**Hand-over after the visit to the event decorators**

They decorate weddings and outdoor festivals and want to shower guests with flower petals from the air. They need a radio-controlled six-rotor drone with a petal hopper, flown by one trained pilot with a helper.

**What it must do**
- Carry 2 kg of petals in a 22 litre hopper and let them go in one shower. The release must open fully within 1 second.
- Hold the petals if the release loses power. Nothing may fall early over guests.
- Fly for 12 minutes, half of that loaded.
- Have peak thrust of at least 1.5 times the loaded weight, for gusts.
- Survive a drifting touchdown: 120 N sideways on one side of the landing gear.

**Size and handling**
- 850 mm between opposite motors. The arms must fold by hand, without tools, for the car.
- No taller than 550 mm standing, to fit their van shelf.
- No more than 6.5 kg ready to fly, without petals.
- Petals are loaded on the ground with a scoop 110 mm wide, with the hopper left in place.

**What it must fit**
They own six-cell lithium-polymer packs and want to keep them: 22.2 V, 10 Ah, 178 x 62 x 54 mm, 1.35 kg, with XT90 plugs. Pulling that plug must cut all power.

**Conditions**
Outdoors in dry weather, on grass and paving, with dust and loose petals about.

**Business**
We expect 120 a year. It is a middle-priced product: cost matters, but reliability over a crowd comes first. Our workshop machines metal and works sheet and plate. It cannot make or cut carbon-fibre laminate, and assembly is by a few people at benches.

---

**What the brief fixes**

The aircraft is budgeted at 5.1 kg without petals. A tally by groups with aluminium tubes comes nearer 5.8 kg, so I size the lift for that: (5.8 + 2) x 9.81 = 77 N. The load cases are:

- 22 N peak thrust at each rotor
- 20 N of petals on the release
- 120 N sideways on one skid

**Where 22 litres can go**

The hopper is 328 mm tall. On top of the hub, which ends 390 mm above the ground, it would reach 718 mm and break the height limit. It therefore hangs under the hub, between the legs. Its side walls lean 17.5°, parallel to the legs, and are tied to them. The base is 330 x 430 mm.

The battery lies flat on a deck above the hub, its top at 459 mm. Stood on end it would reach 583 mm.

**Letting go all at once**

Two 45° ramps lead to an outlet of 110 x 390 mm.

| Release | Result |
|---|---|
| Sliding gate | Must travel 110 mm from the outlet's edge at 55 mm, which ends at the wall at 165 mm. No room for its track, and petals clog guides. |
| Two doors | Shorter swing, but two hinges and two linkages to keep in step. |
| One flap, chosen | One hinge, one servo, no guides. It hangs below the skids when open. |

The flap swings 80°. Petals and flap load its hinge with about 1.8 N·m; the petals alone give 20 N x 82 mm = 1.64 N·m. A 20 mm servo crank drives a 28 mm horn through a turnbuckle. If no petals had yet fallen, the worst point is about a third of the way open: some 1.05 N·m at the servo, against 1.4 N·m rated.

Shut, the crank lies 6° past dead centre. The rod's 75 N acts 1.2 mm from the servo axis, so 0.09 N·m presses the crank on a steel dowel, with no power needed.

The flap is 0.6 mm sheet with a 14 mm square torque tube, four ribs and a raised lip. The lip stands outside the ramp's lower edge, so a small sag opens no gap.

**Rotors that fit an 850 mm circle**

Neighbouring rotors stand 425 mm apart. A 17 inch propeller (432 mm) would strike its neighbour and a 16 inch one leaves 19 mm. The 381 mm propeller leaves 44 mm. Its blades fold for transport and spin flings them out.

The motor drives directly. Loaded hover needs 77 / 6 = 12.8 N a rotor. Torque follows thrust, so that takes 0.46 x 12.8 / 22 = 0.27 N·m, against 0.3 N·m rated and 0.46 N·m peak. Two 4 x 9 x 4 mm bearings carry each shaft.

**Arms that fold downwards**

An upright hinge would put the thrust moment sideways on its pin. I use a level pin 9 mm below the arm's axis, so thrust closes the joint onto a solid shoulder: 22 N x 325 mm = 7.2 N·m, or 310 N at 23 mm above the pin. The latch holds up the arm's own weight: 0.8 N·m, or 47 N on a bar 17 mm behind the pin. A hard landing multiplies that; the shock has to be worked out and tested. Its 4 mm bar wedges on tails that slope 6°, which takes up play, and a finger draws it back 5 mm. Stop screws end the fold short of skids and hopper.

The arm is 20 x 1 mm tube. At the socket's end it sees 22 x 291 = 6.4 N·m, or 24 MPa, and its tip rises about 1 mm.

**A drifting touchdown**

120 N midway between a skid's two legs, 347.5 mm below the hub, gives 42 N·m, or 21 N·m a leg. The 16 x 1 mm leg sees 60 N x 319 mm = 19 N·m at its bracket, or 115 MPa; 6061-T6 yields near 275 MPa.

With the load there, the bottom plate is the most stressed piece. If each leg's moment spreads over 66 mm of width, 6 x 21,000 / (66 x 2.5²) = 305 MPa. Phenolic laminate would break, so this plate is 7075, which yields near 500 MPa. Over the bracket's own 34 mm it would be 593 MPa, so the true spread has to be worked out.

A touch at a skid's end is worse. The 10 x 1 mm skid stands out 162 mm beyond its tee, so 120 N gives 19 N·m and 335 MPa there, and the skid bends. The nearer leg then takes 120 x 311 / 132 = 283 N, and leg and bottom plate bend too.

**Making 120 a year without carbon**

| Pieces | Material | Process and what it asks |
|---|---|---|
| Bottom plate | 7075 | Laser-cut flat |
| Top plate, deck, motor and controller plates | Phenolic laminate | Routed; inner corners rounded |
| Arms, legs, skids, beam, torque tube | 6061 tube | Sawn, drilled in jigs; arms also slotted on the mill |
| Hinge bodies, clamps, leg brackets | 6061 | Milled |
| Arm sockets, blade carriers | 7075 | Milled |
| Motor bases; bells | 6061; 7075 | Turned, then milled |
| Motor shafts | 420 stainless | Turned, hardened, ground |
| Blades, two hands | PA6-GF30 | Moulded; 720 of each hand a year carry a mould each |
| Hopper walls, ramps | ABS sheet | Cut, bent hot over forms |
| Hopper top, floor, flap, ribs, cleats | 5052 | Laser-cut; bent on the brake where needed |
| Tees, bushes, lamp caps, hatch catch | PA12 | Powder-printed; no tooling |
| Distribution board | FR4 | Six copper layers, 3 oz |

Bought: stators and magnet rings, speed controllers, servo, piano hinge, flight controller, radio, power module, plugs, bearings and fasteners.

**Power and leads**

The pack feeds a power module and then the distribution board, which has a 30 A fuse for each arm. A power pair and a throttle lead run inside each tube to a 40 A controller under the motor. They are tied at the hinge and lie wavy in the tube: 31 mm of slack, of which a fold draws 17 mm.

Six arms at 20 A make 120 A, the peak limit of plug and module. A fresh pack could drive more, so the flight controller is set to cap the current there. The servo lead climbs a rear corner of the hopper, through grommets that pass its plug.

**Assembly and service**

1. Build the motors and arms on the bench.
2. Screw hinges and leg brackets to the bottom plate, add the landing gear, then the board.
3. Pin the arms, plug them in and close the hub with the top plate.
4. Hang the hopper and thread its ties while it is open below.
5. Screw on the floor, which carries flap and servo as one unit. Ten screws and the servo's plug free it again.
6. Fit deck and battery, and the propellers last.

**Check against the brief**

| Target | Verdict |
|---|---|
| 2 kg of petals | Missed by calculation, and to be tested. Flap and servo carry it, but 2 kg below the hatch's top edge needs about 140 g a litre. At the brief's 2 kg in 22 litres, 14 litres hold 1.3 kg. |
| 22 litre hopper | Met as shell volume up to the shoulder. Missed as usable room: an estimated 18 litres above ramps and flap, 14 of them below the hatch's top edge. On the same base, the 61 mm of height left would add only 22 x 61 / 278 = 5 litres, with 278 mm from floor to shoulder. Hopper and legs must therefore be lengthened along their lean, which widens the base too, and the hatch must reach higher; the room gained has to be worked out. |
| Opens within 1 s | 159° at 400°/s is 0.4 s; to be tested loaded, as is whether the petals leave the ramps in one shower. |
| Holds without power | Met: over centre, on its stop. Holding through vibration and sealing against small petals are to be tested. |
| 12 minutes | Missed by calculation, and to be tested. 930 W for 0.2 h is 186 Wh of the pack's 222 Wh, a thin reserve. With the usual fifth kept back, 178 Wh last 11.5 minutes. The flight controller is set to call the pilot down at that fifth; will the decorators take a shorter flight? |
| Thrust 1.5 times weight | 132 / 77 = 1.7 by calculation; to be tested with the current cap on. |
| 120 N touchdown | Missed at the skids' ends, where skid, leg and bottom plate bend. Midway between the legs, the leg passes by calculation and the plate isn't yet shown to; the printed tees, and the hopper walls that the legs bend against, are to be tested. Skids, legs, bottom plate and the leg brackets with their screws must be stouter; sizes and added weight have to be worked out. |
| 850 mm, folding by hand | Met: 2 x 425 mm between rotor axes; a finger draws each latch. |
| Height 550 mm | Met: 489 mm. |
| 6.5 kg | 5.1 kg budget, 5.8 kg by tally; to be weighed. The larger hopper and stouter landing gear have 0.7 kg left between them, which may not be enough. |
| 110 mm scoop | Met: 132 x 126 mm clear. |
| Owned packs | Met: the 62 mm width lies between rails 64 mm apart, and the plug is an XT90. |
| Plug cuts all power | Met: motors, release, flight controller and cell alarm go dead. A plain alarm would stay live until the balance lead is unplugged too, so this one reads the cells through relays that open when the aircraft's 5 V goes. It still watches single cells in flight. The balance lead's own cores keep the pack's voltage as far as the relays. |
| Dry outdoor use | To be tested; the motors are open to dust. |
| Middle price | Not costed; parts and labour have to be added up before release. |
| Reliability over a crowd | Not shown. With one rotor dead and its opposite idle, four must give 77 / 4 = 19 N each, which takes 0.4 N·m against 0.3 rated. Whether it can be steered and landed so has to be worked out, then tested. Pack, plug and flight controller have no spare either; how to keep guests safe if one fails has to be settled before release. |

The main trade-off is the flap. Open, it reaches some 136 mm below ground level, so the flight controller is set to refuse the release below 2 m and to shut the flap before landing. If the flap sticks open, the aircraft comes down on it; how to land safely then is still to be settled.

The model that follows doesn't have the larger hopper or the stouter landing gear yet. Next:

1. Settle the hopper's height and base, then size the landing gear to them and add up the weight. The model can't be released before.
2. Ask the decorators about flight time once the added weight is known, as it shortens the flight further. Release waits for their answer.

design.py (build123d, millimetres) builds the pieces and their assembly, and ends with product, the parts list, where each made piece names the folder of its shop programs. Its other words: bodies: what moves as one, the first standing still; joins: how the copies of a body hold; joints: a tree, each at 0 in the pose drawn; stops: copies that meet at the end of a range; loops: pins that close a linkage; springs: their two ends; cables: drawn only; order: each copy with the way it comes from, and how far; show: about six seconds of the product at work; yearly: how many are made in a year; spec: the ratings, loads, sizes and flows of such a product; drives: what moves each axis; tools: tool points with their payload; balances: it walks, flies, swims or balances. Part 1 of 4:

FILE: design.py
"""Petal-dropping hexacopter: an 850 mm folding frame with a 22 litre hopper between its legs."""
import math

from build123d import *


# ---- Common
M3, M3_CLEAR = 3, 3.2
PLATE = 2
TUBE_WALL = 1
ROUTED_R = 2
EDGE = 0.3
RIVET_D, RIVET_HOLE = 3, 3.1
CLINCH_HOLE = 4.2
REAMED_UNDER = 0.03  # holes that take a pressed pin or shaft

# ---- Hub
HUB_Z, HUB_GAP = 374, 28
HUB_FLOOR, BOTTOM_T = HUB_Z - HUB_GAP / 2, 2.5
BOTTOM_Z = HUB_FLOOR - BOTTOM_T
TOP_Z = HUB_Z + HUB_GAP / 2
HUB_QUARTER = [(96, 16), (87, 32), (87, 98.5), (51.5, 119)]
TOP_WINDOWS = [[(60, 19), (85, 19), (80, 30), (60, 30)], [(60, 36), (80, 36), (80, 42), (60, 54)],
               [(80, 49), (80, 62), (59, 62)], [(34, 57), (52, 57), (52, 72), (34, 69)],
               [(4, 54), (28, 54), (28, 72), (4, 72)], [(4, 78), (28, 78), (36, 102), (4, 102)]]
TOP_SLOTS = [(80.5, 79, 4.5, 24), (54, 22, 4.5, 22)]
HINGE_WINDOW_X, HINGE_WINDOW = -21, (16, 8)
BOTTOM_WINDOWS = [[(44, 20), (78, 20), (76, 36), (44, 36)], [(14, 72), (36, 72), (34, 104), (14, 104)]]
CENTRE_WINDOW, SIDE_WINDOW_X, SIDE_WINDOW = (58, 128), 51, (26, 26)
DECK_POST_D, DECK_POST_H = 6, 12
DECK_POSTS = [(s * x, y) for x, y in ((38, -111), (50, -8), (38, 80)) for s in (1, -1)]
DECK_Z = TOP_Z + PLATE + DECK_POST_H
DECK_HALF = [(44, -133), (58, -121), (58, 72), (44, 88)]
DECK_SLOTS = [(0, y, 44, 16) for y in (-88, -48, -8, 32, 64)] + [(s * 51, y, 6, 22) for s in (1, -1) for y in (-104, -76, 58)]

# ---- Arms: azimuth, hinge radius, hinge to motor, sense (1 is anticlockwise from above)
SIDE_HINGE, SIDE_REACH = 102, 325
CORNER_HINGE, CORNER_REACH = 135, 292
ARMS = [(60 * k, *((SIDE_HINGE, SIDE_REACH) if k % 3 == 0 else (CORNER_HINGE, CORNER_REACH)), 1 if k % 2 else -1) for k in range(6)]
DIHEDRAL = 2
PARKED = (2, 3, -11, -4, 6, 2)
ARM_D = 20
SIDE_FOLD, CORNER_FOLD = 74, 66  # stops hold the folded arms off skids and hopper

# ---- Arm hinge, about the pivot's station on the arm's axis
BLOCK = HUB_GAP
PIVOT_Z, PIN_D, PIN_PLAY = -9, 4, 0.04
PIN_HEAD_D, PIN_HEAD_H, PIN_FLATS = 7, 3, 5.5  # the head runs in one cheek and bears on the ear
PIN_PITCH, PIN_THREAD, PIN_END = 0.7, 8, 7  # M4
DRAG_D, DRAG_BORE, DRAG_T, DISC_H = 10, 4.2, 0.5, 0.65  # nylon washer and disc spring: 1 N m of friction against 0.8 of the arm's weight
SHOULDER, NOSE_R = 6, 5
BODY_BACK, BACK_WALL, BACK_TOP, BACK_BEVEL, FORK_W, FORK_R, FORK_FLARE = -38, 3, 0.5, 5, 16, 5.2, 0.8
TAIL_L, TAIL_W, TAIL_TIE_X = 6, 8, -42.2  # the tail guides the plunger's stem, and the leads are tied to it
CHEEK_WINDOW_AT, CHEEK_WINDOW = (-20, 6.5), (11, 10, 3.1)
HINGE_SCREWS = [(x, y) for x in (-11, -29) for y in (11, -11)]
HINGE_TAP = 7
SOCKET_END, TUBE_START, SOCKET_PLAY = 34, 8, 0.15
CAGE_X, CAGE_L, CAGE_W, CAGE_R = 23, 12, 21, 4.2
CROSS_BOLT_X = 12.5
EARS, EAR_T, EAR_TIP, WEDGE = FORK_W - 2 * DRAG_T, 3.2, -19.5, 6  # the lock bar wedges on the ears' sloping tails
PIN_TIP, PIN_TOP = -(BLOCK + EARS) / 2 - PIN_END, (BLOCK - EARS) / 2 + PIN_HEAD_H
EAR_HUMP, HUMP_FROM, HUMP_TO = -1.5, -13, -2
SIDE_STOP_X, CORNER_STOP_X = -18, -10.5  # where the ears meet the stop screws
LEAD_HOLE_D, LEAD_HOLE_L, LEAD_HOLE_Z, LEAD_Z = 12, 6, 3, 4.1
BUSH_D, BUSH_L, END_BUSH_BORE = ARM_D - 2 * TUBE_WALL - 0.4, 9, 15
BUSH_WAY, BUSH_SILL, BUSH_LIP_R, BUSH_SLIT = (6.6, 4.6), 2.6, 6, 2.4
LOCK_X, LOCK_Z, LOCK_TRAVEL, LOCK_WEAR, LOCK_SLOT, LOCK_BAR_L = -17, -3.4, 5, 1.5, 4.1, 36
PLUNGER_D, PLUNGER_NOSE, PLUNGER_NECK, STEM_D, STEM_PLAY = 7, 3.5, 4.5, 3, 0.1
GUIDE_SIZE = (7.5, FORK_W - 0.2, 2)  # the plunger's collar slides between the cheeks, 17 to 22 ahead of its stem's guide
GUIDE_BACK = PLUNGER_NECK + GUIDE_SIZE[2]
STEM_L = LOCK_X - GUIDE_BACK - BODY_BACK + TAIL_L
SPRING_D, SPRING_WIRE, SPRING_COILS, SPRING_FREE = 5.5, 0.5, 7, 16
SPRING_FITTED = LOCK_X - GUIDE_BACK - BODY_BACK - BACK_WALL

# ---- Motor mount, about the motor's station on the arm's axis
CLAMP_X, CLAMP_T, CLAMP_W, CLAMP_H, CLAMP_SLIT = 27, 6, 34, 12.5, 0.5
MOUNT_BOLT_Y = 14
MOUNT_BOLTS = [(x, y) for x in (CLAMP_X, -CLAMP_X) for y in (MOUNT_BOLT_Y, -MOUNT_BOLT_Y)]
MOUNT_L, MOUNT_W = 64, 36
NOSE_X, NOSE_D, NOSE_HOLE = 33, 17, 11
TUBE_END = CLAMP_X + CLAMP_T / 2
LEAD_SLOT_L, LEAD_SLOT_W, GUARD_PLAY, GUARD_WALL, GUARD_TOP = 28, 11, 0.2, 1, -6.5
GUARD_BORE = (LEAD_SLOT_L - GUARD_PLAY - 2 * GUARD_WALL, LEAD_SLOT_W - GUARD_PLAY - 2 * GUARD_WALL)
PHASE_PLUG_X, PHASE_PLUG = 18, (9, 13, 5.2)  # MR30, in the tube's end
ESC_X, ESC_SIZE = -7, (54, 21, 9)  # it lies between the mount bolts' heads
PAD_T, PAD_L = 2, 42
ESC_TIE_X = -18
TIE_W, TIE_T = 3, 1
LAMP_D, LAMP_Z, LAMP_L, LAMP_WALL, LAMP_FOOT, LED_Z = 22, -16, 9.5, 1.2, 2, -20

# ---- Motor, from the top of its plate
MOTOR_D, BASE_D, BASE_H = 46, 45, 4
MOTOR_PCD = 25
POST_D, POST_H, POST_BORE, STEP_D = 12, 16.5, 7.5, 15
BEARING_D, BEARING_W, BEARING_BOND = 9, 4, 0.03  # 684ZZ, set in retaining compound
BALL_ROW_R, BALL_R = 3.2, 0.8
CLIP_D, CLIP_GROOVE, CLIP_W = 7, 3.2, 0.7
VENT_D, VENT_R, NOTCH_W, NOTCH_X = 7, 16, 8, 13
STATOR_D, STATOR_H, SLOTS, POLES = 41, 10, 24, 22
STATOR_Z = POST_H - STATOR_H
RING_Z, RING_TOP, RING_ID = 5.5, 19.5, 44
BELL_UNDER, BELL_RIM, BELL_TOP, BELL_TOP_D = 18.3, 20.2, 22, 28
BELL_HUB_D, BELL_HUB_Z, BELL_BOSS_D = 19, 17.3, 5.5
BELL_SLOTS, BELL_SLOT_R, BELL_SLOT_W, BELL_SLOT_ARC = 6, 17, 4, 30
SHAFT_D, SHAFT_SLIP, SHAFT_END, SHAFT_HEAD_D, SHAFT_HEAD_H = 4, 0.01, -2, 6, 2

# ---- Folding propeller, 15 x 5.2 inch
PROP_SEAT = 12
BLADE_PIVOT, HOLDER_W, HOLDER_HUB_D, CARRIER_T, CAP_T = 22.5, 12, 15, 3, 2
CARRIER_BOSS = (20, 11)
ROOT_D, ROOT_T, NYLON_T, WAVE_GAP = 15, 5, 0.8, 0.6  # the eye bears 540 N at full speed: 12 MPa on its net section
BLADE_GAP = NYLON_T + ROOT_T + WAVE_GAP
HOLDER_H = CARRIER_T + BLADE_GAP + CAP_T
PIVOT_D, PIVOT_HOLE, SHIM_D, SHIM_BORE = 5.95, 6.2, 11, 6.2  # each blade turns on a post of the carrier
BLADE_LAND, BLADE_STEP = 0.8, 12
# one row each BLADE_STEP from the pivot: chord, leading edge ahead of the span line, pitch angle, thickness
BLADE_ROWS = [(13, 6.5, 0, 4.4), (15, 7, 4, 4), (25, 9.5, 15, 3.5), (33, 12, 19, 3.2), (32.5, 12, 17, 3.1),
              (30, 11.3, 14.5, 2.9), (27.7, 10.5, 12.5, 2.7), (25.4, 9.7, 11, 2.5), (23.1, 8.9, 10, 2.3),
              (20.8, 8.1, 9, 2.1), (18.5, 7.3, 8.5, 1.9), (16.2, 6.5, 8, 1.8), (13.9, 5.7, 7.5, 1.6),
              (11.6, 4.9, 7, 1.5), (9.3, 4.1, 6.5, 1.3)]
BLADE_FOLD = 96
BLADE_RANGES = ((-0.5, 225), (-0.5, 230))  # the blade folded forward, the blade folded back

# ---- Landing gear
SKID_X, SKID_Z, SKID_L, SKID_D = 180, 10, 490, 10
LEG_Y, LEG_D, LEG_L, LEAN = 66, 16, 349, 17.5
LEG_RUN = (BOTTOM_Z - SKID_Z) / math.cos(math.radians(LEAN))
LEG_TOP_X = SKID_X - LEG_RUN * math.sin(math.radians(LEAN))
LEG_BOSS, LEG_BOSS_R, BRACKET_W, BRACKET_EAR, BRACKET_L, BRACKET_FLOOR = 21, 7, 34, 7, 30, 6
BRACKET_SCREWS = [(x, y) for x in (-3.5, 6.5) for y in (13.5, -13.5)]
LEG_START, LEG_BOLT = LEG_RUN - BRACKET_FLOOR - LEG_L, 12
TEE_D, TEE_L, TEE_H, TEE_BOLT_Y, TEE_FLATS, PRINT_PLAY = 16, 34, 32, 12.5, 14.5, 0.25
SLEEVE_D, SLEEVE_BORE, SLEEVE_L, SLEEVE_RIBS, SLEEVE_GROOVE = 20, SKID_D - 0.3, 96, 8, 1
SLEEVE_Y = (-132, 0, 187)
RING_BORE, RING_CORD, END_CAP_L = 9.5, 3, 10
LEG_TIES = (40, 158, 280)

# ---- Hopper
FLOOR_Z, FLOOR_T, WALL_T, HOT_R = 22, 0.8, 1, 1.5
HOPPER_X, HOPPER_Y, FRONT_LEAN = 165, 215, 21.5
SHOULDER_Z, NECK_Z, NECK_Y, HOPPER_TOP = 300, 315, 88, 350
RIM_Z, RIM_W, SIDE_RIM_Y, FRONT_RIM_X = FLOOR_Z + FLOOR_T, 16, 197, 161.5
STRIP_T, STRIP_L, STRIP_FRONT, STRIP_SIDE, STRIP_START, STRIP_PITCH = 0.5, 290, 20, 15, 12, 115
LID_T, LID_FLANGE = 1, 16
LID_RIVET_DROP, LID_RIVET_PITCH = 10, 64
HOPPER_SCREWS = [(x, y) for x in (48, -48) for y in (48, -48)]
SERVO_LEAD_AT, SERVO_LEAD_HOLE, GROMMET_BORE = (-18, 68), 12, 9  # the plug passes
RAMP_LEAD_AT = (-112, 150)
OUTLET_X, OUTLET_Y, RISER_TOP, RAMP_FLANGE = 55, 195, 50, 14
CUT_OUT_X, RIB_SLOT = 82, 3
FLOOR_WINDOWS = [*[(119, y, 56, 120) for y in (-130, 0, 130)], *[(-126, y, 42, 88) for y in (-146, -48, 50)]]  # under the ramps
FLOOR_EDGE, SIDE_SCREWS_Y, END_SCREWS_X = 10, (-130, 0, 130), (91, -91)  # the floor unscrews with flap and servo
CLEAT_T, CLEAT_L, CLEAT_H, CLEAT_TOE = 1, 22, 16, 5.5
HATCH_W, HATCH_H, HATCH_V, HATCH_GAP, HATCH_LAP, BORDER_W, TAPE_T = 142, 136, 88, 0.5, 5, 17, 0.5
FRAME_W = 11
SURROUND_W, SURROUND_TOP, SHOULDER_TAPE = 14, 157, 18
HATCH_TAB_AT, HATCH_TAB, HATCH_TAB_ANGLE = (67, 68), (20, 5, 2.5), -55
CATCH_V, CATCH_L, CATCH_W, CATCH_T, CATCH_ANGLE = 151, 27, 9, 3, 25
CATCH_DISC = (8, M3_CLEAR, 0.5)  # a disc spring: about 8 N at the tip turn the catch
PULL_V, PULL_SPAN, PULL_H, PULL_D = 105, 26, 11, 6

# ---- Flap and its drive
LEAF_T, LEAF_W, KNUCKLE_D, PIANO_L, KNUCKLES = 0.8, 16, 3, 400, 11
FLAP_AXIS = (-82, FLOOR_Z - KNUCKLE_D / 2)
FLAP_T, FLAP_X, FLAP_Y, FLAP_LIP = 0.6, 69, 214, 6
FLAP_TOP = FLOOR_Z - KNUCKLE_D + LEAF_T + FLAP_T
FLAP_TABS = (-4, 46)
# The flap is a tray: torque tube, end ribs and a raised lip stand up inside the floor, so that no gap opens when it sags
TRAY_Y, TRAY_LIP, TRAY_ANGLE = OUTLET_Y - 1, 17, 55
TORQUE_TUBE, TORQUE_X = 14, FLAP_AXIS[0] + 11
RIB_T, RIB_FLANGE, RIB_RELIEF, RIB_X, RIB_Y = 0.8, 11, 2, TORQUE_X + TORQUE_TUBE / 2, (65, TRAY_Y)
RIB_RIVET_Y, RIB_RIVET_Z, RIB_RIVETS_X = 6, 9, (22, 66, 108)
LEAF_X, LEAF_RIVETS, FLAP_RIVETS = FLAP_AXIS[0] - 9, (-188, -115, -40, 40, 112, 148, 188), (-176, -112, -44, 44, 140, 176)
BEAM, BEAM_L = 15, 394
SERVO_AXIS, SERVO_SIZE, SERVO_SHAFT_IN = (-124, 43), (40, 20, 37), 10  # standard servo, on end
SERVO_HOLES = (48, 10)
STAND_Y, STAND_T, STAND_RIM, STAND_LEDGE, STAND_TAP = SIDE_SCREWS_Y[-1], 6, 5, 4, 6  # beside a floor screw, near the beam's end
STAND_SCREWS = [(x, STAND_Y) for x in (-104, -144)]
SERVO_TAB_Y, SERVO_TAB_T = STAND_Y + STAND_T / 2, 2.5
SERVO_FACE_Y = SERVO_TAB_Y - 8
CRANK, CRANK_W, CRANK_SWEEP, HORN, HORN_ANGLE = 20, 7, 159, 28, 125  # the sweep opens the flap 80 degrees
OVER_CENTRE, CRANK_STOP_R, CRANK_STOP_L = 6, 16, 14  # shut past dead centre: the load presses the crank on its stop, without power
LINK_Y, BALL_D, BALL_L = SERVO_FACE_Y - 6.5, 7, 10
HORN_Y, HORN_W, HORN_EYE, HORN_TAP = LINK_Y - BALL_L, 16, 4, 6
HORN_SCREWS = (HORN_Y - 3, HORN_Y - HORN_W + 3)
SERVO_SOCKET_SIZE, FLOOR_SOCKET_AT, HUB_SOCKET_AT = (10, 16, 4), (-112, 184), (0, 112)

# ---- Electrics
BATTERY_SIZE, BATTERY_Y = (62, 178, 54), -15
STRAP_Y, STRAP_W, STRAP_T, STRAP_X, STRAP_LAP = (-48, 32), 18, 1.2, 49, 25  # the lap covers the top and 25 of each side
GRIP_SIZE, GRIP_Y = (54, 14, 1), (-68, -28, 12, 48)  # rubber under the pack
RAIL_SIZE, RAIL_X, RAIL_Y = (11, 44, 8), 37.5, (-83, -8)
BOARD_FLATS, BOARD_T, BOARD_POST_H, BOARD_CORNER_R = 84, 1.6, 10.5, 8
BOARD_SCREWS = [(x, y) for x in (35.5, -35.5) for y in (20.5, -20.5)]
BOARD_Z = HUB_FLOOR + BOARD_POST_H
XT30_SIZE, XT30_BODY, XT30_TONGUE, XT30_PLUG_L = (10.2, 5.2), (4, 8), 6, 11  # XT30PW socket, from its pins
POWER_PITCH, POWER_HOLE, ANCHOR_AT, ANCHOR_HOLE = 5, 1.9, (5, 5.5), 1  # XT30PW
POWER_PIN_R, MAIN_HOLE, THROTTLE_R, THROTTLE_SIDE = 30, 4.4, 38, [11 * s for s in (-1, -1, 1, -1, -1, 1)]
MAIN_PADS, SIGNAL_PORT, SERVO_PORT = ((5.5, -39), (-5.5, -39)), (0, 38), (0, 36)  # the servo's pigtail leaves underneath
FC_SIZE, FC_TAPE, DAMPER_AT, DAMPER_H, DAMPER_NECK = (44, 66, 13), 1, 33, 5, 5
DAMPED_Z = TOP_Z - DAMPER_H - PLATE
POWER_MODULE_Y, POWER_MODULE_SIZE = -84, (24, 28, 13)
RECEIVER_Y, RECEIVER_SIZE = 98, (46, 26, 13)
MAST_AT, MAST_D, MAST_L, MAST_SOCKET = (70, 72), 4, 74, 7
MAST_FOOT_D, MAST_FOOT_H, SEAT_D, SEAT_H = 12, 17, 22, 9
PUCK_D, PUCK_H = 50, 13
CASE_Y, CASE_DEPTH, CASE_HALF, CASE_TOP, CASE_STEP, CASE_BOTTOM, CASE_WALL = -134, 9, 24, 406, 376, 362, 1.5
CASE_SCREWS = [(12, -111), (-12, -111)]
CASE_LEAD_AT, CASE_SOUND_AT = (1, -137.5), (-7, 387)
MODULE_AT, MODULE_SIZE = (10.5, 380), (25, 5, 25)
XT90_SIZE = (35, 21, 10)
MAIN_LEAD_D, LEAD_TIE_AT, LEAD_TIE_SPAN, TIE_HOLE = 5.5, (-3, -110), 17.5, 3.5  # strain relief


def sin(a):
    return math.sin(math.radians(a))


def cos(a):
    return math.cos(math.radians(a))


def tan(a):
    return math.tan(math.radians(a))


def polar(r, a, about=(0, 0)):
    return about[0] + r * cos(a), about[1] + r * sin(a)


def half_x(z):
    """The hopper's half width at a height."""
    return HOPPER_X - (z - FLOOR_Z) * tan(LEAN)


def half_y(z):
    """The hopper's half depth at a height."""
    return HOPPER_Y - (z - FLOOR_Z) * tan(FRONT_LEAN)


def swung(x, z, angle):
    """A point of the arm socket, after it has turned down about the pivot."""
    return x * cos(angle) + (z - PIVOT_Z) * sin(angle), PIVOT_Z - x * sin(angle) + (z - PIVOT_Z) * cos(angle)


def ear_top(x):
    """The height of the ear's tail, on which the lock bar lies."""
    (bar_x, bar_z), slope = swung(LOCK_X, LOCK_Z, DIHEDRAL), WEDGE - DIHEDRAL
    return bar_z - PIN_D / 2 / cos(slope) + (x - bar_x) * tan(slope)


def heading(a, b):
    """The direction from one point to another."""
    return math.degrees(math.atan2(b[1] - a[1], b[0] - a[0]))


def quartered(points):
    """The outline whose first quarter runs through the points."""
    half = [*points, *[(-x, y) for x, y in reversed(points)]]
    return [*half, *[(-x, -y) for x, y in half]]


def bent(points, t, r):
    """Section of a bent sheet: t thick to the left of the line through the points, inside radius r."""
    line = [Vector(*p) for p in points]
    ways = [(b - a).normalized() for a, b in zip(line, line[1:])]
    lefts = [Vector(-w.Y, w.X) for w in ways]
    mitres = [lefts[0], *[(a + b) / (1 + a.dot(b)) for a, b in zip(lefts, lefts[1:])], lefts[-1]]
    other = [p + m * t for p, m in zip(line, mitres)]
    with BuildSketch() as section:
        Polygon(*line, *reversed(other), align=None)
        for k in range(1, len(line) - 1):
            inner, outer = (other[k], line[k]) if ways[k - 1].cross(ways[k]).Z > 0 else (line[k], other[k])
            fillet(section.vertices().sort_by_distance(inner)[0], r)
            fillet(section.vertices().sort_by_distance(outer)[0], r + t)
    return section.sketch


def turned(points):
    """Half section of a round piece, from (radius, z) points."""
    with BuildSketch(Plane.XZ) as section:
        Polygon(*points, align=None)
    return section.sketch


def rounded(points, r):
    with BuildSketch() as outline:
        Polygon(*points, align=None)
        fillet(outline.vertices(), r)
    return outline.sketch


UP = (Align.CENTER, Align.CENTER, Align.MIN)
DOWN = (Align.CENTER, Align.CENTER, Align.MAX)
FLIP, ALONG_X, ALONG_Y, AGAINST_Y = Rot(180, 0, 0), Rot(0, 90, 0), Rot(-90, 0, 0), Rot(90, 0, 0)
HALF_TURN = Rot(0, 0, 180)

# ---- Where the sub-assemblies stand
HINGES = [Rot(0, 0, azimuth) * Pos(radius, 0, HUB_Z) for azimuth, radius, _, _ in ARMS]
ROOTS = [h * Pos(0, 0, PIVOT_Z) * Rot(0, -DIHEDRAL, 0) * Pos(0, 0, -PIVOT_Z) for h in HINGES]
MOUNTS = [root * Pos(arm[2], 0, 0) for root, arm in zip(ROOTS, ARMS)]
MOTORS = [m * Pos(0, 0, CLAMP_H + PLATE) for m in MOUNTS]
ROTORS = [m * Rot(0, 0, angle) for m, angle in zip(MOTORS, PARKED)]
HOLDERS = [r * Pos(0, 0, BELL_TOP) * Rot(0, 0, 90) for r in ROTORS]
PIVOTS = [h * Pos(s * BLADE_PIVOT, 0, CARRIER_T) for h in HOLDERS for s in (1, -1)]
BLADES = [p * Pos(0, 0, NYLON_T + ROOT_T / 2) * Rot(0, 0, 180 - BLADE_FOLD if k % 2 else BLADE_FOLD) for k, p in enumerate(PIVOTS)]
SENSES = [arm[3] for arm in ARMS]
SIDES = [Rot(0, 0, 0), HALF_TURN]
TEES = [side * Pos(SKID_X, y, SKID_Z) for side in SIDES for y in (LEG_Y, -LEG_Y)]
LEGS = [tee * Rot(0, -LEAN, 0) for tee in TEES]
BRACKET_SEATS = [side * Pos(LEG_TOP_X, y, BOTTOM_Z) for side in SIDES for y in (LEG_Y, -LEG_Y)]
SIDE_FACE = Plane((HOPPER_X, 0, FLOOR_Z), x_dir=(0, 1, 0), z_dir=(cos(LEAN), 0, sin(LEAN)))
FRONT_FACE = Plane((0, -HOPPER_Y, FLOOR_Z), x_dir=(1, 0, 0), z_dir=(0, -cos(FRONT_LEAN), sin(FRONT_LEAN)))
SILL = FRONT_FACE.location * Pos(0, HATCH_V, 0)
LEG_TO_WALL = -SIDE_FACE.z_dir.dot(SIDE_FACE.origin - Vector(SKID_X, 0, SKID_Z))
HORN_PIN = polar(HORN, HORN_ANGLE, FLAP_AXIS)
CRANK_ANGLE = heading(HORN_PIN, SERVO_AXIS) + OVER_CENTRE
CRANK_PIN = polar(CRANK, CRANK_ANGLE, SERVO_AXIS)
CRANK_STOP = polar((CRANK_W + PIN_D) / 2, CRANK_ANGLE + 90, polar(CRANK_STOP_R, CRANK_ANGLE, SERVO_AXIS))
ROD_L, ROD_Y = math.dist(CRANK_PIN, HORN_PIN), LINK_Y - BALL_L / 2
SERVO_MIDDLE = (SERVO_AXIS[0], SERVO_AXIS[1] - SERVO_SHAFT_IN + SERVO_SIZE[0] / 2)
SERVO_SCREWS = [(SERVO_MIDDLE[0] + a * SERVO_HOLES[1] / 2, SERVO_MIDDLE[1] + b * SERVO_HOLES[0] / 2) for a in (1, -1) for b in (1, -1)]
RIBS = [(Pos(RIB_X, -hand * y, FLAP_TOP), hand) for hand in (1, -1) for y in RIB_Y]
RIB_FOOT_RIVETS = [rib * Pos(x, hand * RIB_RIVET_Y, RIB_T) for rib, hand in RIBS for x in RIB_RIVETS_X]
RIB_ROOT_RIVETS = [rib * Pos(RIB_T, hand * RIB_RIVET_Y, RIB_RIVET_Z) * ALONG_X for rib, hand in RIBS]
HUMP_SLOPE = heading((HUMP_FROM, ear_top(HUMP_FROM)), (HUMP_TO, EAR_HUMP))
SIDE_STOP = swung(*polar(M3 / 2, 90 + WEDGE - DIHEDRAL, (SIDE_STOP_X, ear_top(SIDE_STOP_X))), SIDE_FOLD - DIHEDRAL)
CORNER_STOP = swung(*polar(M3 / 2, 90 + HUMP_SLOPE, (CORNER_STOP_X, EAR_HUMP - (HUMP_TO - CORNER_STOP_X) * tan(HUMP_SLOPE))), CORNER_FOLD - DIHEDRAL)
FORK_MOUTH = [(SHOULDER + x, s * (FORK_W / 2 + y)) for x, y, s in ((-2, 0, -1), (1, FORK_FLARE, -1), (1, FORK_FLARE, 1), (-2, 0, 1))]  # lead-in for the ears
LOCK_SLOT_ENDS = [(x, LOCK_Z - (LOCK_SLOT - PIN_D) / 2) for x in (LOCK_X + LOCK_WEAR, LOCK_X - LOCK_TRAVEL)]  # the wedged bar bears on the slot's roof
STRIP_ANGLE = math.degrees(math.acos(-SIDE_FACE.z_dir.dot(FRONT_FACE.z_dir)))


def corner(sx, sy):
    """A corner strip's place: z along the hopper's edge, x across the front or rear wall."""
    edge = Vector(-sx * tan(LEAN), -sy * tan(FRONT_LEAN), 1).normalized()
    across = edge.cross(Vector(0, sy * cos(FRONT_LEAN), sin(FRONT_LEAN))) * (sx * sy)
    middle = Vector(sx * HOPPER_X, sy * HOPPER_Y, FLOOR_Z) + edge * (STRIP_START + STRIP_L / 2)
    return Plane(middle, x_dir=across, z_dir=edge * (sx * sy)).location


CORNERS = [corner(sx, sy) for sx, sy in ((1, -1), (-1, -1), (-1, 1), (1, 1))]
STRIP_HOLES = ([Pos(STRIP_FRONT - 7, -STRIP_T, k * STRIP_PITCH) * AGAINST_Y for k in (-1, 0, 1)]
               + [Rot(0, 0, STRIP_ANGLE) * Pos(STRIP_SIDE - 6, STRIP_T, k * STRIP_PITCH) * ALONG_Y for k in (-1, 0, 1)])
STRIP_RIVETS = [c * hole for c in CORNERS for hole in STRIP_HOLES]
LID_RIVET_Z = HOPPER_TOP - LID_RIVET_DROP
LID_RIVETS = [side * place for side in SIDES for s in (0.5, -0.5) for place in (
    Pos(s * LID_RIVET_PITCH, -NECK_Y, LID_RIVET_Z) * AGAINST_Y,
    SIDE_FACE.location * Pos(s * LID_RIVET_PITCH, (LID_RIVET_Z - FLOOR_Z) / cos(LEAN), 0))]
SIDE_CLEATS = [side * Pos(HOPPER_X - FLOOR_EDGE, y, RIM_Z + WALL_T) for side in SIDES for y in SIDE_SCREWS_Y]
END_CLEATS = [side * Pos(x, FLOOR_EDGE - HOPPER_Y, RIM_Z + WALL_T) * Rot(0, 0, -90) for side in SIDES for x in END_SCREWS_X]
FLOOR_SCREWS = [(c.position.X, c.position.Y) for c in SIDE_CLEATS + END_CLEATS]
RAMP_LEAD_Z = RISER_TOP - RAMP_LEAD_AT[0] - OUTLET_X
RAMP_HOLE = Pos(-RAMP_LEAD_AT[0], -RAMP_LEAD_AT[1], RAMP_LEAD_Z) * Rot(0, -45, 0)
HUB_SCREWS = [(h * Pos(x, y, 0)).position for h in HINGES for x, y in HINGE_SCREWS]
LEG_SCREWS = [(seat * Pos(x, y, 0)).position for seat in BRACKET_SEATS for x, y in BRACKET_SCREWS]
DAMPERS = [(x * DAMPER_AT, y * DAMPER_AT) for x in (1, -1) for y in (1, -1)]
MOTOR_SCREWS = [polar(MOTOR_PCD / 2, 45 + 90 * k) for k in range(4)]
MOTOR_VENTS = [polar(VENT_R, 90 * k) for k in (1, 2, 3)]
MIRRORS = [(1, 1), (-1, 1), (-1, -1), (1, -1)]


# ---- Hub
def make_bottom_plate():
    with BuildPart() as plate:
        with BuildSketch():
            add(rounded(quartered(HUB_QUARTER), 4))
            for window in BOTTOM_WINDOWS:
                for sx, sy in MIRRORS:
                    add(rounded([(sx * x, sy * y) for x, y in window][::sx * sy], 4), mode=Mode.SUBTRACT)
            RectangleRounded(*CENTRE_WINDOW, 12, mode=Mode.SUBTRACT)
            with GridLocations(2 * SIDE_WINDOW_X, 0, 2, 1):
                RectangleRounded(*SIDE_WINDOW, 6, mode=Mode.SUBTRACT)
            with Locations(LEAD_TIE_AT), GridLocations(LEAD_TIE_SPAN, 0, 2, 1):
                Circle(TIE_HOLE / 2, mode=Mode.SUBTRACT)
            with Locations(*[(p.X, p.Y) for p in HUB_SCREWS + LEG_SCREWS], *HOPPER_SCREWS, *BOARD_SCREWS):
                Circle(M3_CLEAR / 2, mode=Mode.SUBTRACT)
        extrude(amount=BOTTOM_T, dir=(0, 0, 1))
    return plate.part


def make_top_plate():
    with BuildPart() as plate:
        with BuildSketch():
            add(rounded(quartered(HUB_QUARTER), 4))
            for window in TOP_WINDOWS:
                for sx, sy in MIRRORS:
                    add(rounded([(sx * x, sy * y) for x, y in window][::sx * sy], ROUTED_R), mode=Mode.SUBTRACT)
            for x, y, w, h in TOP_SLOTS:
                with Locations(*[(sx * x, sy * y) for sx, sy in MIRRORS]):
                    SlotOverall(h, w, rotation=90, mode=Mode.SUBTRACT)
            for azimuth, radius, _, _ in ARMS:
                with Locations(polar(radius + HINGE_WINDOW_X, azimuth)):
                    SlotOverall(*HINGE_WINDOW, rotation=azimuth, mode=Mode.SUBTRACT)
            RectangleRounded(FC_SIZE[0] + 6, FC_SIZE[1] + 26, 4, mode=Mode.SUBTRACT)
            with Locations(*HOPPER_SCREWS):  # a key reaches the hopper's screws through these
                Circle(4.5, mode=Mode.SUBTRACT)
            with Locations(*DAMPERS):
                Circle(DAMPER_NECK / 2, mode=Mode.SUBTRACT)
            with Locations(*[(p.X, p.Y) for p in HUB_SCREWS], *DECK_POSTS, *CASE_SCREWS, MAST_AT):
                Circle(M3_CLEAR / 2, mode=Mode.SUBTRACT)
        extrude(amount=PLATE, dir=(0, 0, 1))
    return plate.part


def make_battery_deck():
    with BuildPart() as deck:
        with BuildSketch():
            add(rounded([*DECK_HALF, *[(-x, y) for x, y in reversed(DECK_HALF)]], 8))
            for x, y, w, h in DECK_SLOTS:
                with Locations((x, y)):
                    SlotOverall(max(w, h), min(w, h), rotation=90 * (h > w), mode=Mode.SUBTRACT)
            with Locations(*[(s * (STRAP_X + 2), y) for s in (1, -1) for y in STRAP_Y]):
                SlotCenterToCenter(STRAP_W, 4, rotation=90, mode=Mode.SUBTRACT)
            with Locations(*DECK_POSTS):
                Circle(M3_CLEAR / 2, mode=Mode.SUBTRACT)
        extrude(amount=PLATE)
    return deck.part


def make_damped_plate():
    with BuildPart() as plate:
        with BuildSketch():
            RectangleRounded(2 * DAMPER_AT + 12, 2 * DAMPER_AT + 12, 6)
            with GridLocations(2 * DAMPER_AT - 6, 0, 2, 1):
                SlotOverall(40, 8, rotation=90, mode=Mode.SUBTRACT)
            with Locations(*DAMPERS):
                Circle(DAMPER_NECK / 2, mode=Mode.SUBTRACT)
        extrude(amount=PLATE)
    return plate.part


def post(length, bore):
    r = DECK_POST_D / 2
    with BuildPart() as p:
        revolve(turned([(bore / 2, 0), (r - EDGE, 0), (r, EDGE), (r, length - EDGE), (r - EDGE, length), (bore / 2, length)]))
    return p.part


def make_deck_post():
    return post(DECK_POST_H, M3)


def make_board_post():
    return post(BOARD_POST_H, M3)


def make_hopper_spacer():
    return post(BOTTOM_Z - HOPPER_TOP, M3_CLEAR)


# ---- Arm hinge
def make_hinge_body():
    half, end, under = BLOCK / 2, BODY_BACK - TAIL_L, 2 * LOCK_Z - BACK_TOP
    stop = lambda z: SHOULDER / cos(DIHEDRAL) - (z - PIVOT_Z) * tan(DIHEDRAL)
    with BuildPart() as body:
        with BuildSketch(Plane.XZ) as side:
            Polygon((end, under), (BODY_BACK, under), (BODY_BACK + BACK_BEVEL, -half), (stop(-half), -half), (stop(half), half), (BODY_BACK + BACK_BEVEL, half),
                    (BODY_BACK, half - BACK_BEVEL), (BODY_BACK, BACK_TOP), (end, BACK_TOP), align=None)
            fillet(side.vertices().sort_by(Axis.X)[-1], NOSE_R)
            fillet(side.vertices().sort_by_distance((BODY_BACK, under, 0))[0], FORK_R)
            with Locations((0, PIVOT_Z)):
                Circle(PIN_D / 2, mode=Mode.SUBTRACT)
            with Locations(SIDE_STOP, CORNER_STOP):
                Circle(M3 / 2, mode=Mode.SUBTRACT)
            with Locations(CHEEK_WINDOW_AT):
                RectangleRounded(*CHEEK_WINDOW, mode=Mode.SUBTRACT)
            with Locations((LOCK_X + (LOCK_WEAR - LOCK_TRAVEL) / 2, LOCK_SLOT_ENDS[0][1])):
                SlotCenterToCenter(LOCK_TRAVEL + LOCK_WEAR, LOCK_SLOT, mode=Mode.SUBTRACT)
        extrude(amount=half, both=True)
        with BuildSketch():
            with Locations((BODY_BACK + BACK_WALL, 0)):
                RectangleRounded(60, FORK_W, FORK_R, align=(Align.MIN, Align.CENTER))
            Polygon(*FORK_MOUTH, align=None)
            with Locations(*[(BODY_BACK, s * (TAIL_W + half) / 2) for s in (1, -1)]):
                Rectangle(2 * TAIL_L, half, align=(Align.MAX, Align.CENTER))
        extrude(amount=half, both=True, mode=Mode.SUBTRACT)
        with Locations((BODY_BACK, 0, BACK_TOP)):  # the leads pass over the back wall
            Box(30, FORK_W, BLOCK, align=UP, mode=Mode.SUBTRACT)
        with Locations(Pos(end, 0, LOCK_Z) * ALONG_X):
            Cylinder((STEM_D + STEM_PLAY) / 2, TAIL_L + BACK_WALL + 1, align=UP, mode=Mode.SUBTRACT)
        with Locations(Pos(0, -half, PIVOT_Z) * AGAINST_Y):
            Cylinder(PIN_HEAD_D / 2, half, align=DOWN, mode=Mode.SUBTRACT)
            Cone(PIN_HEAD_D / 2, PIN_HEAD_D / 2 + EDGE, EDGE, align=DOWN, mode=Mode.SUBTRACT)
        with Locations(*[Pos(x, y, s * (half - HINGE_TAP / 2)) for x, y in HINGE_SCREWS for s in (1, -1)]):
            Cylinder(M3 / 2, HINGE_TAP, mode=Mode.SUBTRACT)
    return body.part


def make_arm_socket():
    half, knee, tip = BLOCK / 2, (HUMP_FROM, ear_top(HUMP_FROM)), ear_top(EAR_TIP)
    with BuildPart() as socket:
        with BuildSketch(Plane.XZ) as side:  # the tail's underside cams the lock bar back as the arm is raised
            Polygon((0, -half), (SOCKET_END, -half), (SOCKET_END, half), (SHOULDER, half), (SHOULDER, EAR_HUMP), (HUMP_TO, EAR_HUMP),
                    knee, (EAR_TIP, tip), (EAR_TIP, tip - 1), (EAR_TIP + 6, -half + 2), align=None)
            fillet([side.vertices().sort_by_distance((x, z, 0))[0] for x, z in ((SHOULDER, EAR_HUMP), knee)], FORK_R)
            fillet(side.vertices().group_by(Axis.X)[-1], 1)
            with Locations((0, PIVOT_Z)):
                Circle(PIN_D / 2, mode=Mode.SUBTRACT)
            with Locations((CROSS_BOLT_X, 0)):
                Circle(M3_CLEAR / 2, mode=Mode.SUBTRACT)
        extrude(amount=half, both=True)
        with BuildSketch(Plane.YZ.offset(SHOULDER)):
            Rectangle(2 * BLOCK, 2 * BLOCK)
            with GridLocations(EARS - EAR_T, 0, 2, 1):
                Rectangle(EAR_T, BLOCK, mode=Mode.SUBTRACT)
        extrude(amount=-BLOCK, mode=Mode.SUBTRACT)
        with BuildSketch(Plane.XY, Plane.XZ):
            with Locations((CAGE_X, 0)):
                RectangleRounded(CAGE_L, CAGE_W, CAGE_R)
        extrude(amount=half, both=True, mode=Mode.SUBTRACT)
        with Locations(Pos(SOCKET_END, 0, 0) * ALONG_X):
            bore = (ARM_D + SOCKET_PLAY) / 2
            Cylinder(bore, SOCKET_END - TUBE_START, align=DOWN, mode=Mode.SUBTRACT)
            Cone(bore, bore + 0.5, 0.5, align=DOWN, mode=Mode.SUBTRACT)
        with Locations(Pos(TUBE_START, 0, LEAD_HOLE_Z) * ALONG_X):
            Cylinder(LEAD_HOLE_D / 2, LEAD_HOLE_L, align=DOWN, mode=Mode.SUBTRACT)
    return socket.part


def make_pivot_pin():
    r, head = (PIN_D - PIN_PLAY) / 2, (PIN_HEAD_D - PIN_PLAY) / 2
    with BuildPart() as pin:
        revolve(turned([(0, PIN_TIP), (r - 0.5, PIN_TIP), (r, PIN_TIP + 0.5), (r, 0), (head - EDGE, 0), (head, EDGE), (head, PIN_TOP - EDGE),
                        (head - EDGE, PIN_TOP), (0, PIN_TOP)]))
        with Locations(*[(0, s * (PIN_FLATS / 2 + 1), PIN_TOP) for s in (1, -1)]):  # spanner flats
            Box(PIN_HEAD_D, 2, PIN_HEAD_H - 0.5, align=DOWN, mode=Mode.SUBTRACT)
    return pin.part


def make_latch_plunger():
    r, stem, end = PLUNGER_D / 2, STEM_D / 2, -GUIDE_BACK - STEM_L
    with BuildPart() as plunger:
        revolve(turned([(0, end), (stem - EDGE, end), (stem, end + EDGE), (stem, -GUIDE_BACK), (r, -GUIDE_BACK), (r, PLUNGER_NOSE - EDGE), (r - EDGE, PLUNGER_NOSE), (0, PLUNGER_NOSE)]))
        with Locations((0, 0, -GUIDE_BACK)):
            Box(*GUIDE_SIZE, align=UP)
        Cylinder(LOCK_SLOT / 2, 2 * PLUNGER_D, rotation=(90, 0, 0), mode=Mode.SUBTRACT)
    return plunger.part


def make_latch_spring():
    return ring(SPRING_D, SPRING_D - 2 * SPRING_WIRE, SPRING_FITTED)


# ---- Arm and motor mount
def arm_tube(reach):
    with BuildPart() as tube:
        with BuildSketch(Plane.YZ.offset(TUBE_START)):
            Circle(ARM_D / 2)
            Circle(ARM_D / 2 - TUBE_WALL, mode=Mode.SUBTRACT)
        extrude(amount=reach + TUBE_END - TUBE_START)
        with Locations((CROSS_BOLT_X, 0, 0)):
            Cylinder(M3_CLEAR / 2, 2 * ARM_D, rotation=(90, 0, 0), mode=Mode.SUBTRACT)
        with BuildSketch():  # the leads drop through this to the speed controller
            with Locations((reach, 0)):
                SlotOverall(LEAD_SLOT_L, LEAD_SLOT_W)
        extrude(amount=-ARM_D, mode=Mode.SUBTRACT)
    return tube.part


def make_side_arm():
    return arm_tube(SIDE_REACH)


def make_corner_arm():
    return arm_tube(CORNER_REACH)


def make_lead_bush():  # clipped over the leads, which slide in it and bend over its round lip
    (width, height), lip = BUSH_WAY, (SHOULDER + BUSH_LIP_R, BUSH_SILL - BUSH_LIP_R)
    with BuildPart() as bush:
        with Locations(Pos(TUBE_START, 0, 0) * ALONG_X):
            Cylinder(BUSH_D / 2, BUSH_L, align=UP)
        chamfer(bush.edges().group_by(Axis.X)[-1], 0.6)
        with Locations(Pos(SHOULDER, 0, LEAD_HOLE_Z) * ALONG_X):
            Cylinder((LEAD_HOLE_D - 0.5) / 2, TUBE_START - SHOULDER, align=UP)
        with BuildSketch(Plane.YZ):
            with Locations((0, BUSH_SILL)):
                RectangleRounded(width, height, 1.5, align=(Align.CENTER, Align.MIN))
                Rectangle(BUSH_SLIT, BUSH_D, align=(Align.CENTER, Align.MIN))
        extrude(amount=TUBE_START + BUSH_L, mode=Mode.SUBTRACT)
        with BuildSketch(Plane.XZ):
            with Locations(lip):
                Rectangle(BUSH_LIP_R + 1, BUSH_LIP_R + height / 2, align=(Align.MAX, Align.MIN))
                Circle(BUSH_LIP_R, mode=Mode.SUBTRACT)
        extrude(amount=width / 2, both=True, mode=Mode.SUBTRACT)
        with Locations((CROSS_BOLT_X, 0, 0)):
            Cylinder(M3_CLEAR / 2 + 0.1, ARM_D, rotation=(90, 0, 0), mode=Mode.SUBTRACT)
    return bush.part


def make_lead_guard():  # lines the tube's slot, and keys the motor mount upright on the tube
    length, width = LEAD_SLOT_L - GUARD_PLAY, LEAD_SLOT_W - GUARD_PLAY
    with BuildPart() as guard:
        with BuildSketch(Plane.XY.offset(-CLAMP_H - PLATE)):
            SlotOverall(length, width)
        extrude(amount=CLAMP_H + PLATE + GUARD_TOP)
        chamfer(guard.edges().group_by(Axis.Z)[-1], EDGE)
        with BuildSketch(Plane.XY.offset(-CLAMP_H - PLATE)):
            SlotOverall(length, width + 2)
        extrude(amount=PLATE + 2)
        with BuildSketch():
            SlotOverall(*GUARD_BORE)
        extrude(amount=-CLAMP_H - PLATE, mode=Mode.SUBTRACT)
    return guard.part


def make_end_bush():  # guards the phase leads from the tube's edge
    r, bore = BUSH_D / 2, END_BUSH_BORE / 2
    with BuildPart() as bush:
        revolve(turned([(bore, -5), (r - EDGE, -5), (r, EDGE - 5), (r, 0), (ARM_D / 2, 0), (ARM_D / 2, 1), (bore, 1)]))
        fillet(bush.edges().group_by(Axis.Z)[-1].sort_by(SortBy.LENGTH)[0], 0.8)
    return bush.part


def make_tube_clamp():
    with BuildPart() as clamp:
        with BuildSketch(Plane.YZ) as face:
            with Locations((0, CLAMP_SLIT)):
                Rectangle(CLAMP_W, CLAMP_H - CLAMP_SLIT, align=(Align.CENTER, Align.MIN))
            fillet(face.vertices(), 1)
            Circle(ARM_D / 2, mode=Mode.SUBTRACT)
        extrude(amount=CLAMP_T / 2, both=True)
        with GridLocations(0, 2 * MOUNT_BOLT_Y, 1, 2):
            Cylinder(M3_CLEAR / 2, CLAMP_H, align=UP, mode=Mode.SUBTRACT)
    return clamp.part


def make_motor_plate():
    with BuildPart() as plate:
        with BuildSketch() as face:
            RectangleRounded(MOUNT_L, MOUNT_W, 4)
            Circle(BASE_D / 2)
            with Locations((NOSE_X, 0)):
                Circle(NOSE_D / 2)
            fillet([v for v in face.vertices() if abs(abs(v.Y) - MOUNT_W / 2) < 0.01 and abs(v.X) < BASE_D / 2
                    or abs(v.X - MOUNT_L / 2) < 0.01 and abs(v.Y) < NOSE_D / 2], ROUTED_R)
            with Locations((NOSE_X, 0)):
                Circle(NOSE_HOLE / 2, mode=Mode.SUBTRACT)
            Circle(5, mode=Mode.SUBTRACT)
            with Locations(*MOTOR_VENTS):  # cooling air, in line with the base's vents
                Circle(VENT_D / 2, mode=Mode.SUBTRACT)
            with Locations(*MOUNT_BOLTS, *MOTOR_SCREWS):
                Circle(M3_CLEAR / 2, mode=Mode.SUBTRACT)
        extrude(amount=PLATE)
    return plate.part


def make_controller_plate():
    with BuildPart() as plate:
        with BuildSketch():
            RectangleRounded(MOUNT_L, MOUNT_W, 4)
            SlotOverall(LEAD_SLOT_L, LEAD_SLOT_W + 2, mode=Mode.SUBTRACT)
            with Locations(*MOUNT_BOLTS):
                Circle(M3_CLEAR / 2, mode=Mode.SUBTRACT)
        extrude(amount=PLATE)
    return plate.part


def make_controller_pad():
    with BuildPart() as pad:
        with BuildSketch():
            RectangleRounded(PAD_L, ESC_SIZE[1], 2)
            SlotOverall(*GUARD_BORE, mode=Mode.SUBTRACT)
        extrude(amount=PAD_T)
    return pad.part


def make_lamp_cap():
    back, foot_top = MOUNT_L / 2 + 0.3, -CLAMP_H - PLATE
    at = Plane((back, 0, LAMP_Z), x_dir=(0, 1, 0), z_dir=(1, 0, 0))
    with BuildPart() as cap:
        with Locations(at.location):
            Cylinder(LAMP_D / 2, LAMP_L, align=UP)
        fillet(cap.edges().group_by(Axis.X)[-1], 7)
        offset(amount=-LAMP_WALL, openings=cap.faces().sort_by(Axis.X)[0])
        with Locations(at.location):
            Cylinder(LAMP_D / 2, 1.5, align=UP)
        with BuildSketch(Plane.XY.offset(foot_top)):
            with Locations((back + 0.5, 0)):
                RectangleRounded(back + 0.5 - CLAMP_X + 4.5, 2 * MOUNT_BOLT_Y - 8, 2, align=(Align.MAX, Align.CENTER))
        extrude(amount=-LAMP_FOOT)
        with Locations(at.location * Pos(0, LED_Z - LAMP_Z, 0)):
            Cylinder(2.6, 4, mode=Mode.SUBTRACT)
            with GridLocations(12.5, 0, 2, 1):  # drains
                Cylinder(1.5, 4, mode=Mode.SUBTRACT)
    return cap.part


# ---- Motor
def make_motor_base():
    r, p, b, m = BASE_D / 2, POST_D / 2, (BEARING_D + BEARING_BOND) / 2, POST_BORE / 2
    with BuildPart() as base:
        revolve(turned([(b + EDGE, 0), (r - 1.5, 0), (r, 1.5), (r, BASE_H), (STEP_D / 2, BASE_H), (STEP_D / 2, STATOR_Z), (p, STATOR_Z),
                        (p, POST_H - EDGE), (p - EDGE, POST_H), (b + EDGE, POST_H), (b, POST_H - EDGE), (b, POST_H - BEARING_W),
                        (m, POST_H - BEARING_W), (m, BEARING_W), (b, BEARING_W), (b, EDGE)]))
        with BuildSketch():
            with Locations(*MOTOR_SCREWS):
                Circle(M3 / 2)
            with Locations(*MOTOR_VENTS):
                Circle(VENT_D / 2)
            with Locations((NOTCH_X, 0)):  # the phase leads leave here
                SlotOverall(BASE_D / 2, NOTCH_W, align=(Align.MIN, Align.CENTER))
        extrude(amount=BASE_H, mode=Mode.SUBTRACT)
    return base.part


def make_stator():
    with BuildPart() as stator:
        with BuildSketch():
            Circle(STATOR_D / 2)
            Circle(STATOR_D / 2 - 1, mode=Mode.SUBTRACT)
            with PolarLocations(STATOR_D / 2, SLOTS, start_angle=180 / SLOTS):
                Rectangle(4, 1.4, mode=Mode.SUBTRACT)
            Circle(12.5)
            with PolarLocations(16, SLOTS):
                Rectangle(8, 1.6)
            Circle(POST_D / 2 + 0.015, mode=Mode.SUBTRACT)
        extrude(amount=STATOR_H)
        with PolarLocations(16, SLOTS):  # coils
            with Locations((0, 0, STATOR_H / 2)):
                Box(6, 3.1, STATOR_H + 2.6)
    return stator.part


def make_magnet_ring():
    with BuildPart() as rotor:
        with BuildSketch(Plane.XY.offset(RING_Z)):
            Circle(MOTOR_D / 2)
            Circle(RING_ID / 2 + 0.015, mode=Mode.SUBTRACT)
        extrude(amount=RING_TOP - RING_Z)
        with BuildSketch(Plane.XY.offset(STATOR_Z)):
            with PolarLocations(STATOR_D / 2 + 0.3, POLES):
                Rectangle(1.5, 4.6, align=(Align.MIN, Align.CENTER))
        extrude(amount=STATOR_H)
    return rotor.part


def make_motor_bell():
    bore, r = (SHAFT_D - REAMED_UNDER) / 2, MOTOR_D / 2
    with BuildPart() as bell:
        revolve(turned([(bore, POST_H), (BELL_BOSS_D / 2, POST_H), (BELL_BOSS_D / 2, BELL_HUB_Z), (BELL_HUB_D / 2, BELL_HUB_Z), (BELL_HUB_D / 2, BELL_UNDER),
                        (RING_ID / 2 - EDGE, BELL_UNDER), (RING_ID / 2, BELL_UNDER + EDGE), (RING_ID / 2, RING_TOP), (r, RING_TOP), (r, BELL_RIM),
                        (BELL_TOP_D / 2, BELL_TOP), (bore, BELL_TOP)]))
        with BuildSketch(Plane.XY.offset(POST_H)):
            with PolarLocations(0, BELL_SLOTS):
                SlotArc(Edge.make_circle(BELL_SLOT_R, start_angle=-BELL_SLOT_ARC / 2, end_angle=BELL_SLOT_ARC / 2), BELL_SLOT_W)
            with GridLocations(0, PROP_SEAT, 1, 2):
                Circle(M3 / 2)
        extrude(amount=BELL_TOP - POST_H, dir=(0, 0, 1), mode=Mode.SUBTRACT)
    return bell.part


def make_motor_shaft():
    r, head, top = (SHAFT_D - SHAFT_SLIP) / 2, SHAFT_HEAD_D / 2 - 0.02, BELL_TOP + SHAFT_HEAD_H
    with BuildPart() as shaft:
        revolve(turned([(0, SHAFT_END), (r - EDGE, SHAFT_END), (r, SHAFT_END + EDGE), (r, -CLIP_W), (CLIP_GROOVE / 2, -CLIP_W), (CLIP_GROOVE / 2, 0),
                        (r, 0), (r, BELL_TOP), (head, BELL_TOP), (head, top - EDGE), (head - EDGE, top), (0, top)]))
    return shaft.part


# ---- Propeller
def holder_outline():
    with BuildSketch() as outline:
        SlotCenterToCenter(2 * BLADE_PIVOT, HOLDER_W)
        Circle(HOLDER_HUB_D / 2)
        fillet([v for v in outline.vertices() if abs(v.X) < HOLDER_HUB_D / 2 and abs(v.Y) > 1], 6)
        Circle(SHAFT_HEAD_D / 2, mode=Mode.SUBTRACT)
        with GridLocations(PROP_SEAT, 0, 2, 1):
            Circle(M3_CLEAR / 2, mode=Mode.SUBTRACT)
    return outline.sketch

def make_blade_carrier():
    with BuildPart() as carrier:
        extrude(holder_outline(), CARRIER_T)
        with BuildSketch(Plane.XY.offset(CARRIER_T)):
            SlotOverall(*CARRIER_BOSS)
            Circle(SHAFT_HEAD_D / 2, mode=Mode.SUBTRACT)
            with GridLocations(PROP_SEAT, 0, 2, 1):
                Circle(M3_CLEAR / 2, mode=Mode.SUBTRACT)
            with GridLocations(2 * BLADE_PIVOT, 0, 2, 1):
                Circle(PIVOT_D / 2)
        extrude(amount=BLADE_GAP)
        with GridLocations(2 * BLADE_PIVOT, 0, 2, 1):
            Cylinder(M3 / 2, CARRIER_T + BLADE_GAP, align=UP, mode=Mode.SUBTRACT)
    return carrier.part


def make_blade_cap():
    with BuildPart() as cap:
        extrude(holder_outline(), CAP_T)
        with BuildSketch():
            with GridLocations(2 * BLADE_PIVOT, 0, 2, 1):
                Circle(M3_CLEAR / 2 + 0.1)
            with GridLocations(BLADE_PIVOT + PROP_SEAT / 2, 0, 2, 1):
                SlotOverall(7, 5)
        extrude(amount=CAP_T, mode=Mode.SUBTRACT)
    return cap.part


def blade_line(k, side):
    """Points of row k from leading to trailing edge: the back (side 1), the face (-1) or the camber line (0)."""
    chord, lead, pitch, thick = BLADE_ROWS[k]
    camber = 0.035 * chord * min(k / 2, 1)
    points = []
    for u in (0, 0.06, 0.16, 0.3, 0.5, 0.75, 1):
        belly = math.sin(math.pi * u ** 0.6)
        ahead = lead - u * chord
        rise = 4 * camber * u * (1 - u) + side * (BLADE_LAND + (thick - BLADE_LAND) * belly) / 2
        points.append((ahead * cos(pitch), ahead * sin(pitch) + rise))
    return points


def make_anticlockwise_blade():
    with BuildPart() as blade:
        for k in range(len(BLADE_ROWS)):
            back, face = blade_line(k, 1), blade_line(k, -1)
            with BuildSketch(Plane.YZ.offset(k * BLADE_STEP)):
                with BuildLine():
                    Spline(*back)
                    Line(back[-1], face[-1])
                    Spline(*reversed(face))
                    Line(face[0], back[0])
                make_face()
        loft()
        Cylinder(ROOT_D / 2, ROOT_T)
        Cylinder(PIVOT_HOLE / 2, ROOT_T, mode=Mode.SUBTRACT)
    return blade.part


def make_clockwise_blade():
    with BuildPart() as blade:
        add(make_anticlockwise_blade())
        mirror(about=Plane.XZ, mode=Mode.REPLACE)
    return blade.part


# ---- Landing gear
def make_leg_bracket():
    seat = Plane(Rot(0, LEAN, 0))
    with BuildPart() as bracket:
        with BuildSketch(Plane.XY.offset(-BRACKET_EAR)):
            Rectangle(LEG_BOSS, BRACKET_W)
        extrude(amount=2 * BRACKET_EAR)
        split(bisect_by=seat, keep=Keep.BOTTOM)
        with BuildSketch(Plane.XY.offset(-BRACKET_L)):
            RectangleRounded(LEG_BOSS, LEG_BOSS, LEG_BOSS_R)
        extrude(amount=BRACKET_L - BRACKET_EAR)
        with Locations((0, 0, -BRACKET_L)):
            bore = (LEG_D + SOCKET_PLAY) / 2
            Cylinder(bore, BRACKET_L - BRACKET_FLOOR, align=UP, mode=Mode.SUBTRACT)
            Cone(bore + 0.5, bore, 0.5, align=UP, mode=Mode.SUBTRACT)
        with Locations((0, 0, -BRACKET_FLOOR - LEG_BOLT)):
            Cylinder(M3_CLEAR / 2, BRACKET_W, rotation=(90, 0, 0), mode=Mode.SUBTRACT)
        with Locations(*[seat.location * Pos(x, y, 0) for x, y in BRACKET_SCREWS]):
            Cylinder(M3 / 2, 24, mode=Mode.SUBTRACT)
    return bracket.part


def make_leg():
    with BuildPart() as leg:
        with BuildSketch():
            Circle(LEG_D / 2)
            Circle(LEG_D / 2 - TUBE_WALL, mode=Mode.SUBTRACT)
        extrude(amount=LEG_L)
        with Locations((0, 0, LEG_BOLT), (0, 0, LEG_L - LEG_BOLT)):
            Cylinder(M3_CLEAR / 2, 2 * LEG_D, rotation=(90, 0, 0), mode=Mode.SUBTRACT)
    return leg.part


def make_tee():
    leg, r = Rot(0, -LEAN, 0), LEG_BOSS / 2
    crossings = [(leg * Pos(0, 0, LEG_START + LEG_BOLT) * ALONG_Y, LEG_BOSS), (Pos(0, TEE_BOLT_Y, 0) * ALONG_X, TEE_FLATS)]
    with BuildPart() as tee:
        Cylinder(TEE_D / 2 - 0.2, TEE_L, rotation=(90, 0, 0))
        chamfer(tee.edges().filter_by(GeomType.CIRCLE), 0.8)
        with Locations(leg):
            Cone(6.5, r - 0.2, 8, align=UP)
        with Locations(leg * Pos(0, 0, 8)):
            Cylinder(r - 0.2, TEE_H - 8, align=UP)
        for place, across in crossings:
            with Locations(place):
                Cylinder(3.5, across)
                Cylinder(M3_CLEAR / 2 + 0.1, across + 2, mode=Mode.SUBTRACT)
        with Locations(*[Pos(s * (TEE_FLATS / 2 + 1), TEE_BOLT_Y, 0) * ALONG_X for s in (1, -1)]):  # spot faces
            Cylinder(3.5, 2, mode=Mode.SUBTRACT)
        Cylinder((SKID_D + PRINT_PLAY) / 2, TEE_L, rotation=(90, 0, 0), mode=Mode.SUBTRACT)
        with Locations(leg * Pos(0, 0, TEE_H)):
            bore = (LEG_D + PRINT_PLAY) / 2
            Cylinder(bore, TEE_H - LEG_START, align=DOWN, mode=Mode.SUBTRACT)
            Cone(bore, bore + 0.6, 0.6, align=DOWN, mode=Mode.SUBTRACT)
    return tee.part


def make_skid():
    with BuildPart() as skid:
        with BuildSketch(Plane.XZ):
            Circle(SKID_D / 2)
            Circle(SKID_D / 2 - TUBE_WALL, mode=Mode.SUBTRACT)
        extrude(amount=SKID_L / 2, both=True)
        with Locations(*[(0, y + TEE_BOLT_Y, 0) for y in (LEG_Y, -LEG_Y)]):
            Cylinder(M3_CLEAR / 2, 2 * SKID_D, rotation=(0, 90, 0), mode=Mode.SUBTRACT)
    return skid.part


def make_skid_sleeve():
    r, bore, pitch = SLEEVE_D / 2, SLEEVE_BORE / 2, SLEEVE_L / SLEEVE_RIBS
    ends = [-SLEEVE_L / 2 + k * pitch for k in range(SLEEVE_RIBS + 1)]
    with BuildPart() as sleeve:
        with BuildSketch(Plane.XZ):
            with BuildLine():
                for a, b in zip(ends, ends[1:]):
                    ThreePointArc((r - SLEEVE_GROOVE, a), (r, (a + b) / 2), (r - SLEEVE_GROOVE, b))
                Polyline((r - SLEEVE_GROOVE, ends[-1]), (bore, ends[-1]), (bore, ends[0]), (r - SLEEVE_GROOVE, ends[0]))
            make_face()
        revolve()
    return sleeve.part


# ---- Hopper
def end_wall(hatch):
    inside = SIDE_FACE.offset(-WALL_T - 0.2)
    line = [(-NECK_Y, HOPPER_TOP), (-NECK_Y, NECK_Z), (-half_y(SHOULDER_Z), SHOULDER_Z), (-half_y(RIM_Z), RIM_Z), (-HOPPER_Y + RIM_W, RIM_Z)]
    with BuildPart() as wall:
        extrude(Plane.YZ * bent(line, WALL_T, HOT_R), FRONT_RIM_X, both=True)
        split(bisect_by=inside, keep=Keep.BOTTOM)
        split(bisect_by=Plane(HALF_TURN * inside.location), keep=Keep.BOTTOM)
        with Locations(*[c * hole for c in CORNERS[:2] for hole in STRIP_HOLES[:3]], *LID_RIVETS[0:4:2]):
            Cylinder(RIVET_HOLE / 2, 4, mode=Mode.SUBTRACT)
        with Locations(*END_CLEATS[:2]):
            Cylinder(M3_CLEAR / 2 + 0.3, 4, mode=Mode.SUBTRACT)
        if hatch:
            with BuildSketch(Plane(SILL)):
                with Locations((0, HATCH_H / 2)):
                    RectangleRounded(HATCH_W + 2 * HATCH_GAP, HATCH_H + 2 * HATCH_GAP, 2 + HATCH_GAP)
                with Locations((0, CATCH_V)):
                    Circle(M3_CLEAR / 2)
            extrude(amount=-WALL_T, mode=Mode.SUBTRACT)
    return wall.part


def make_front_wall():
    return end_wall(True)


def make_rear_wall():
    return end_wall(False)
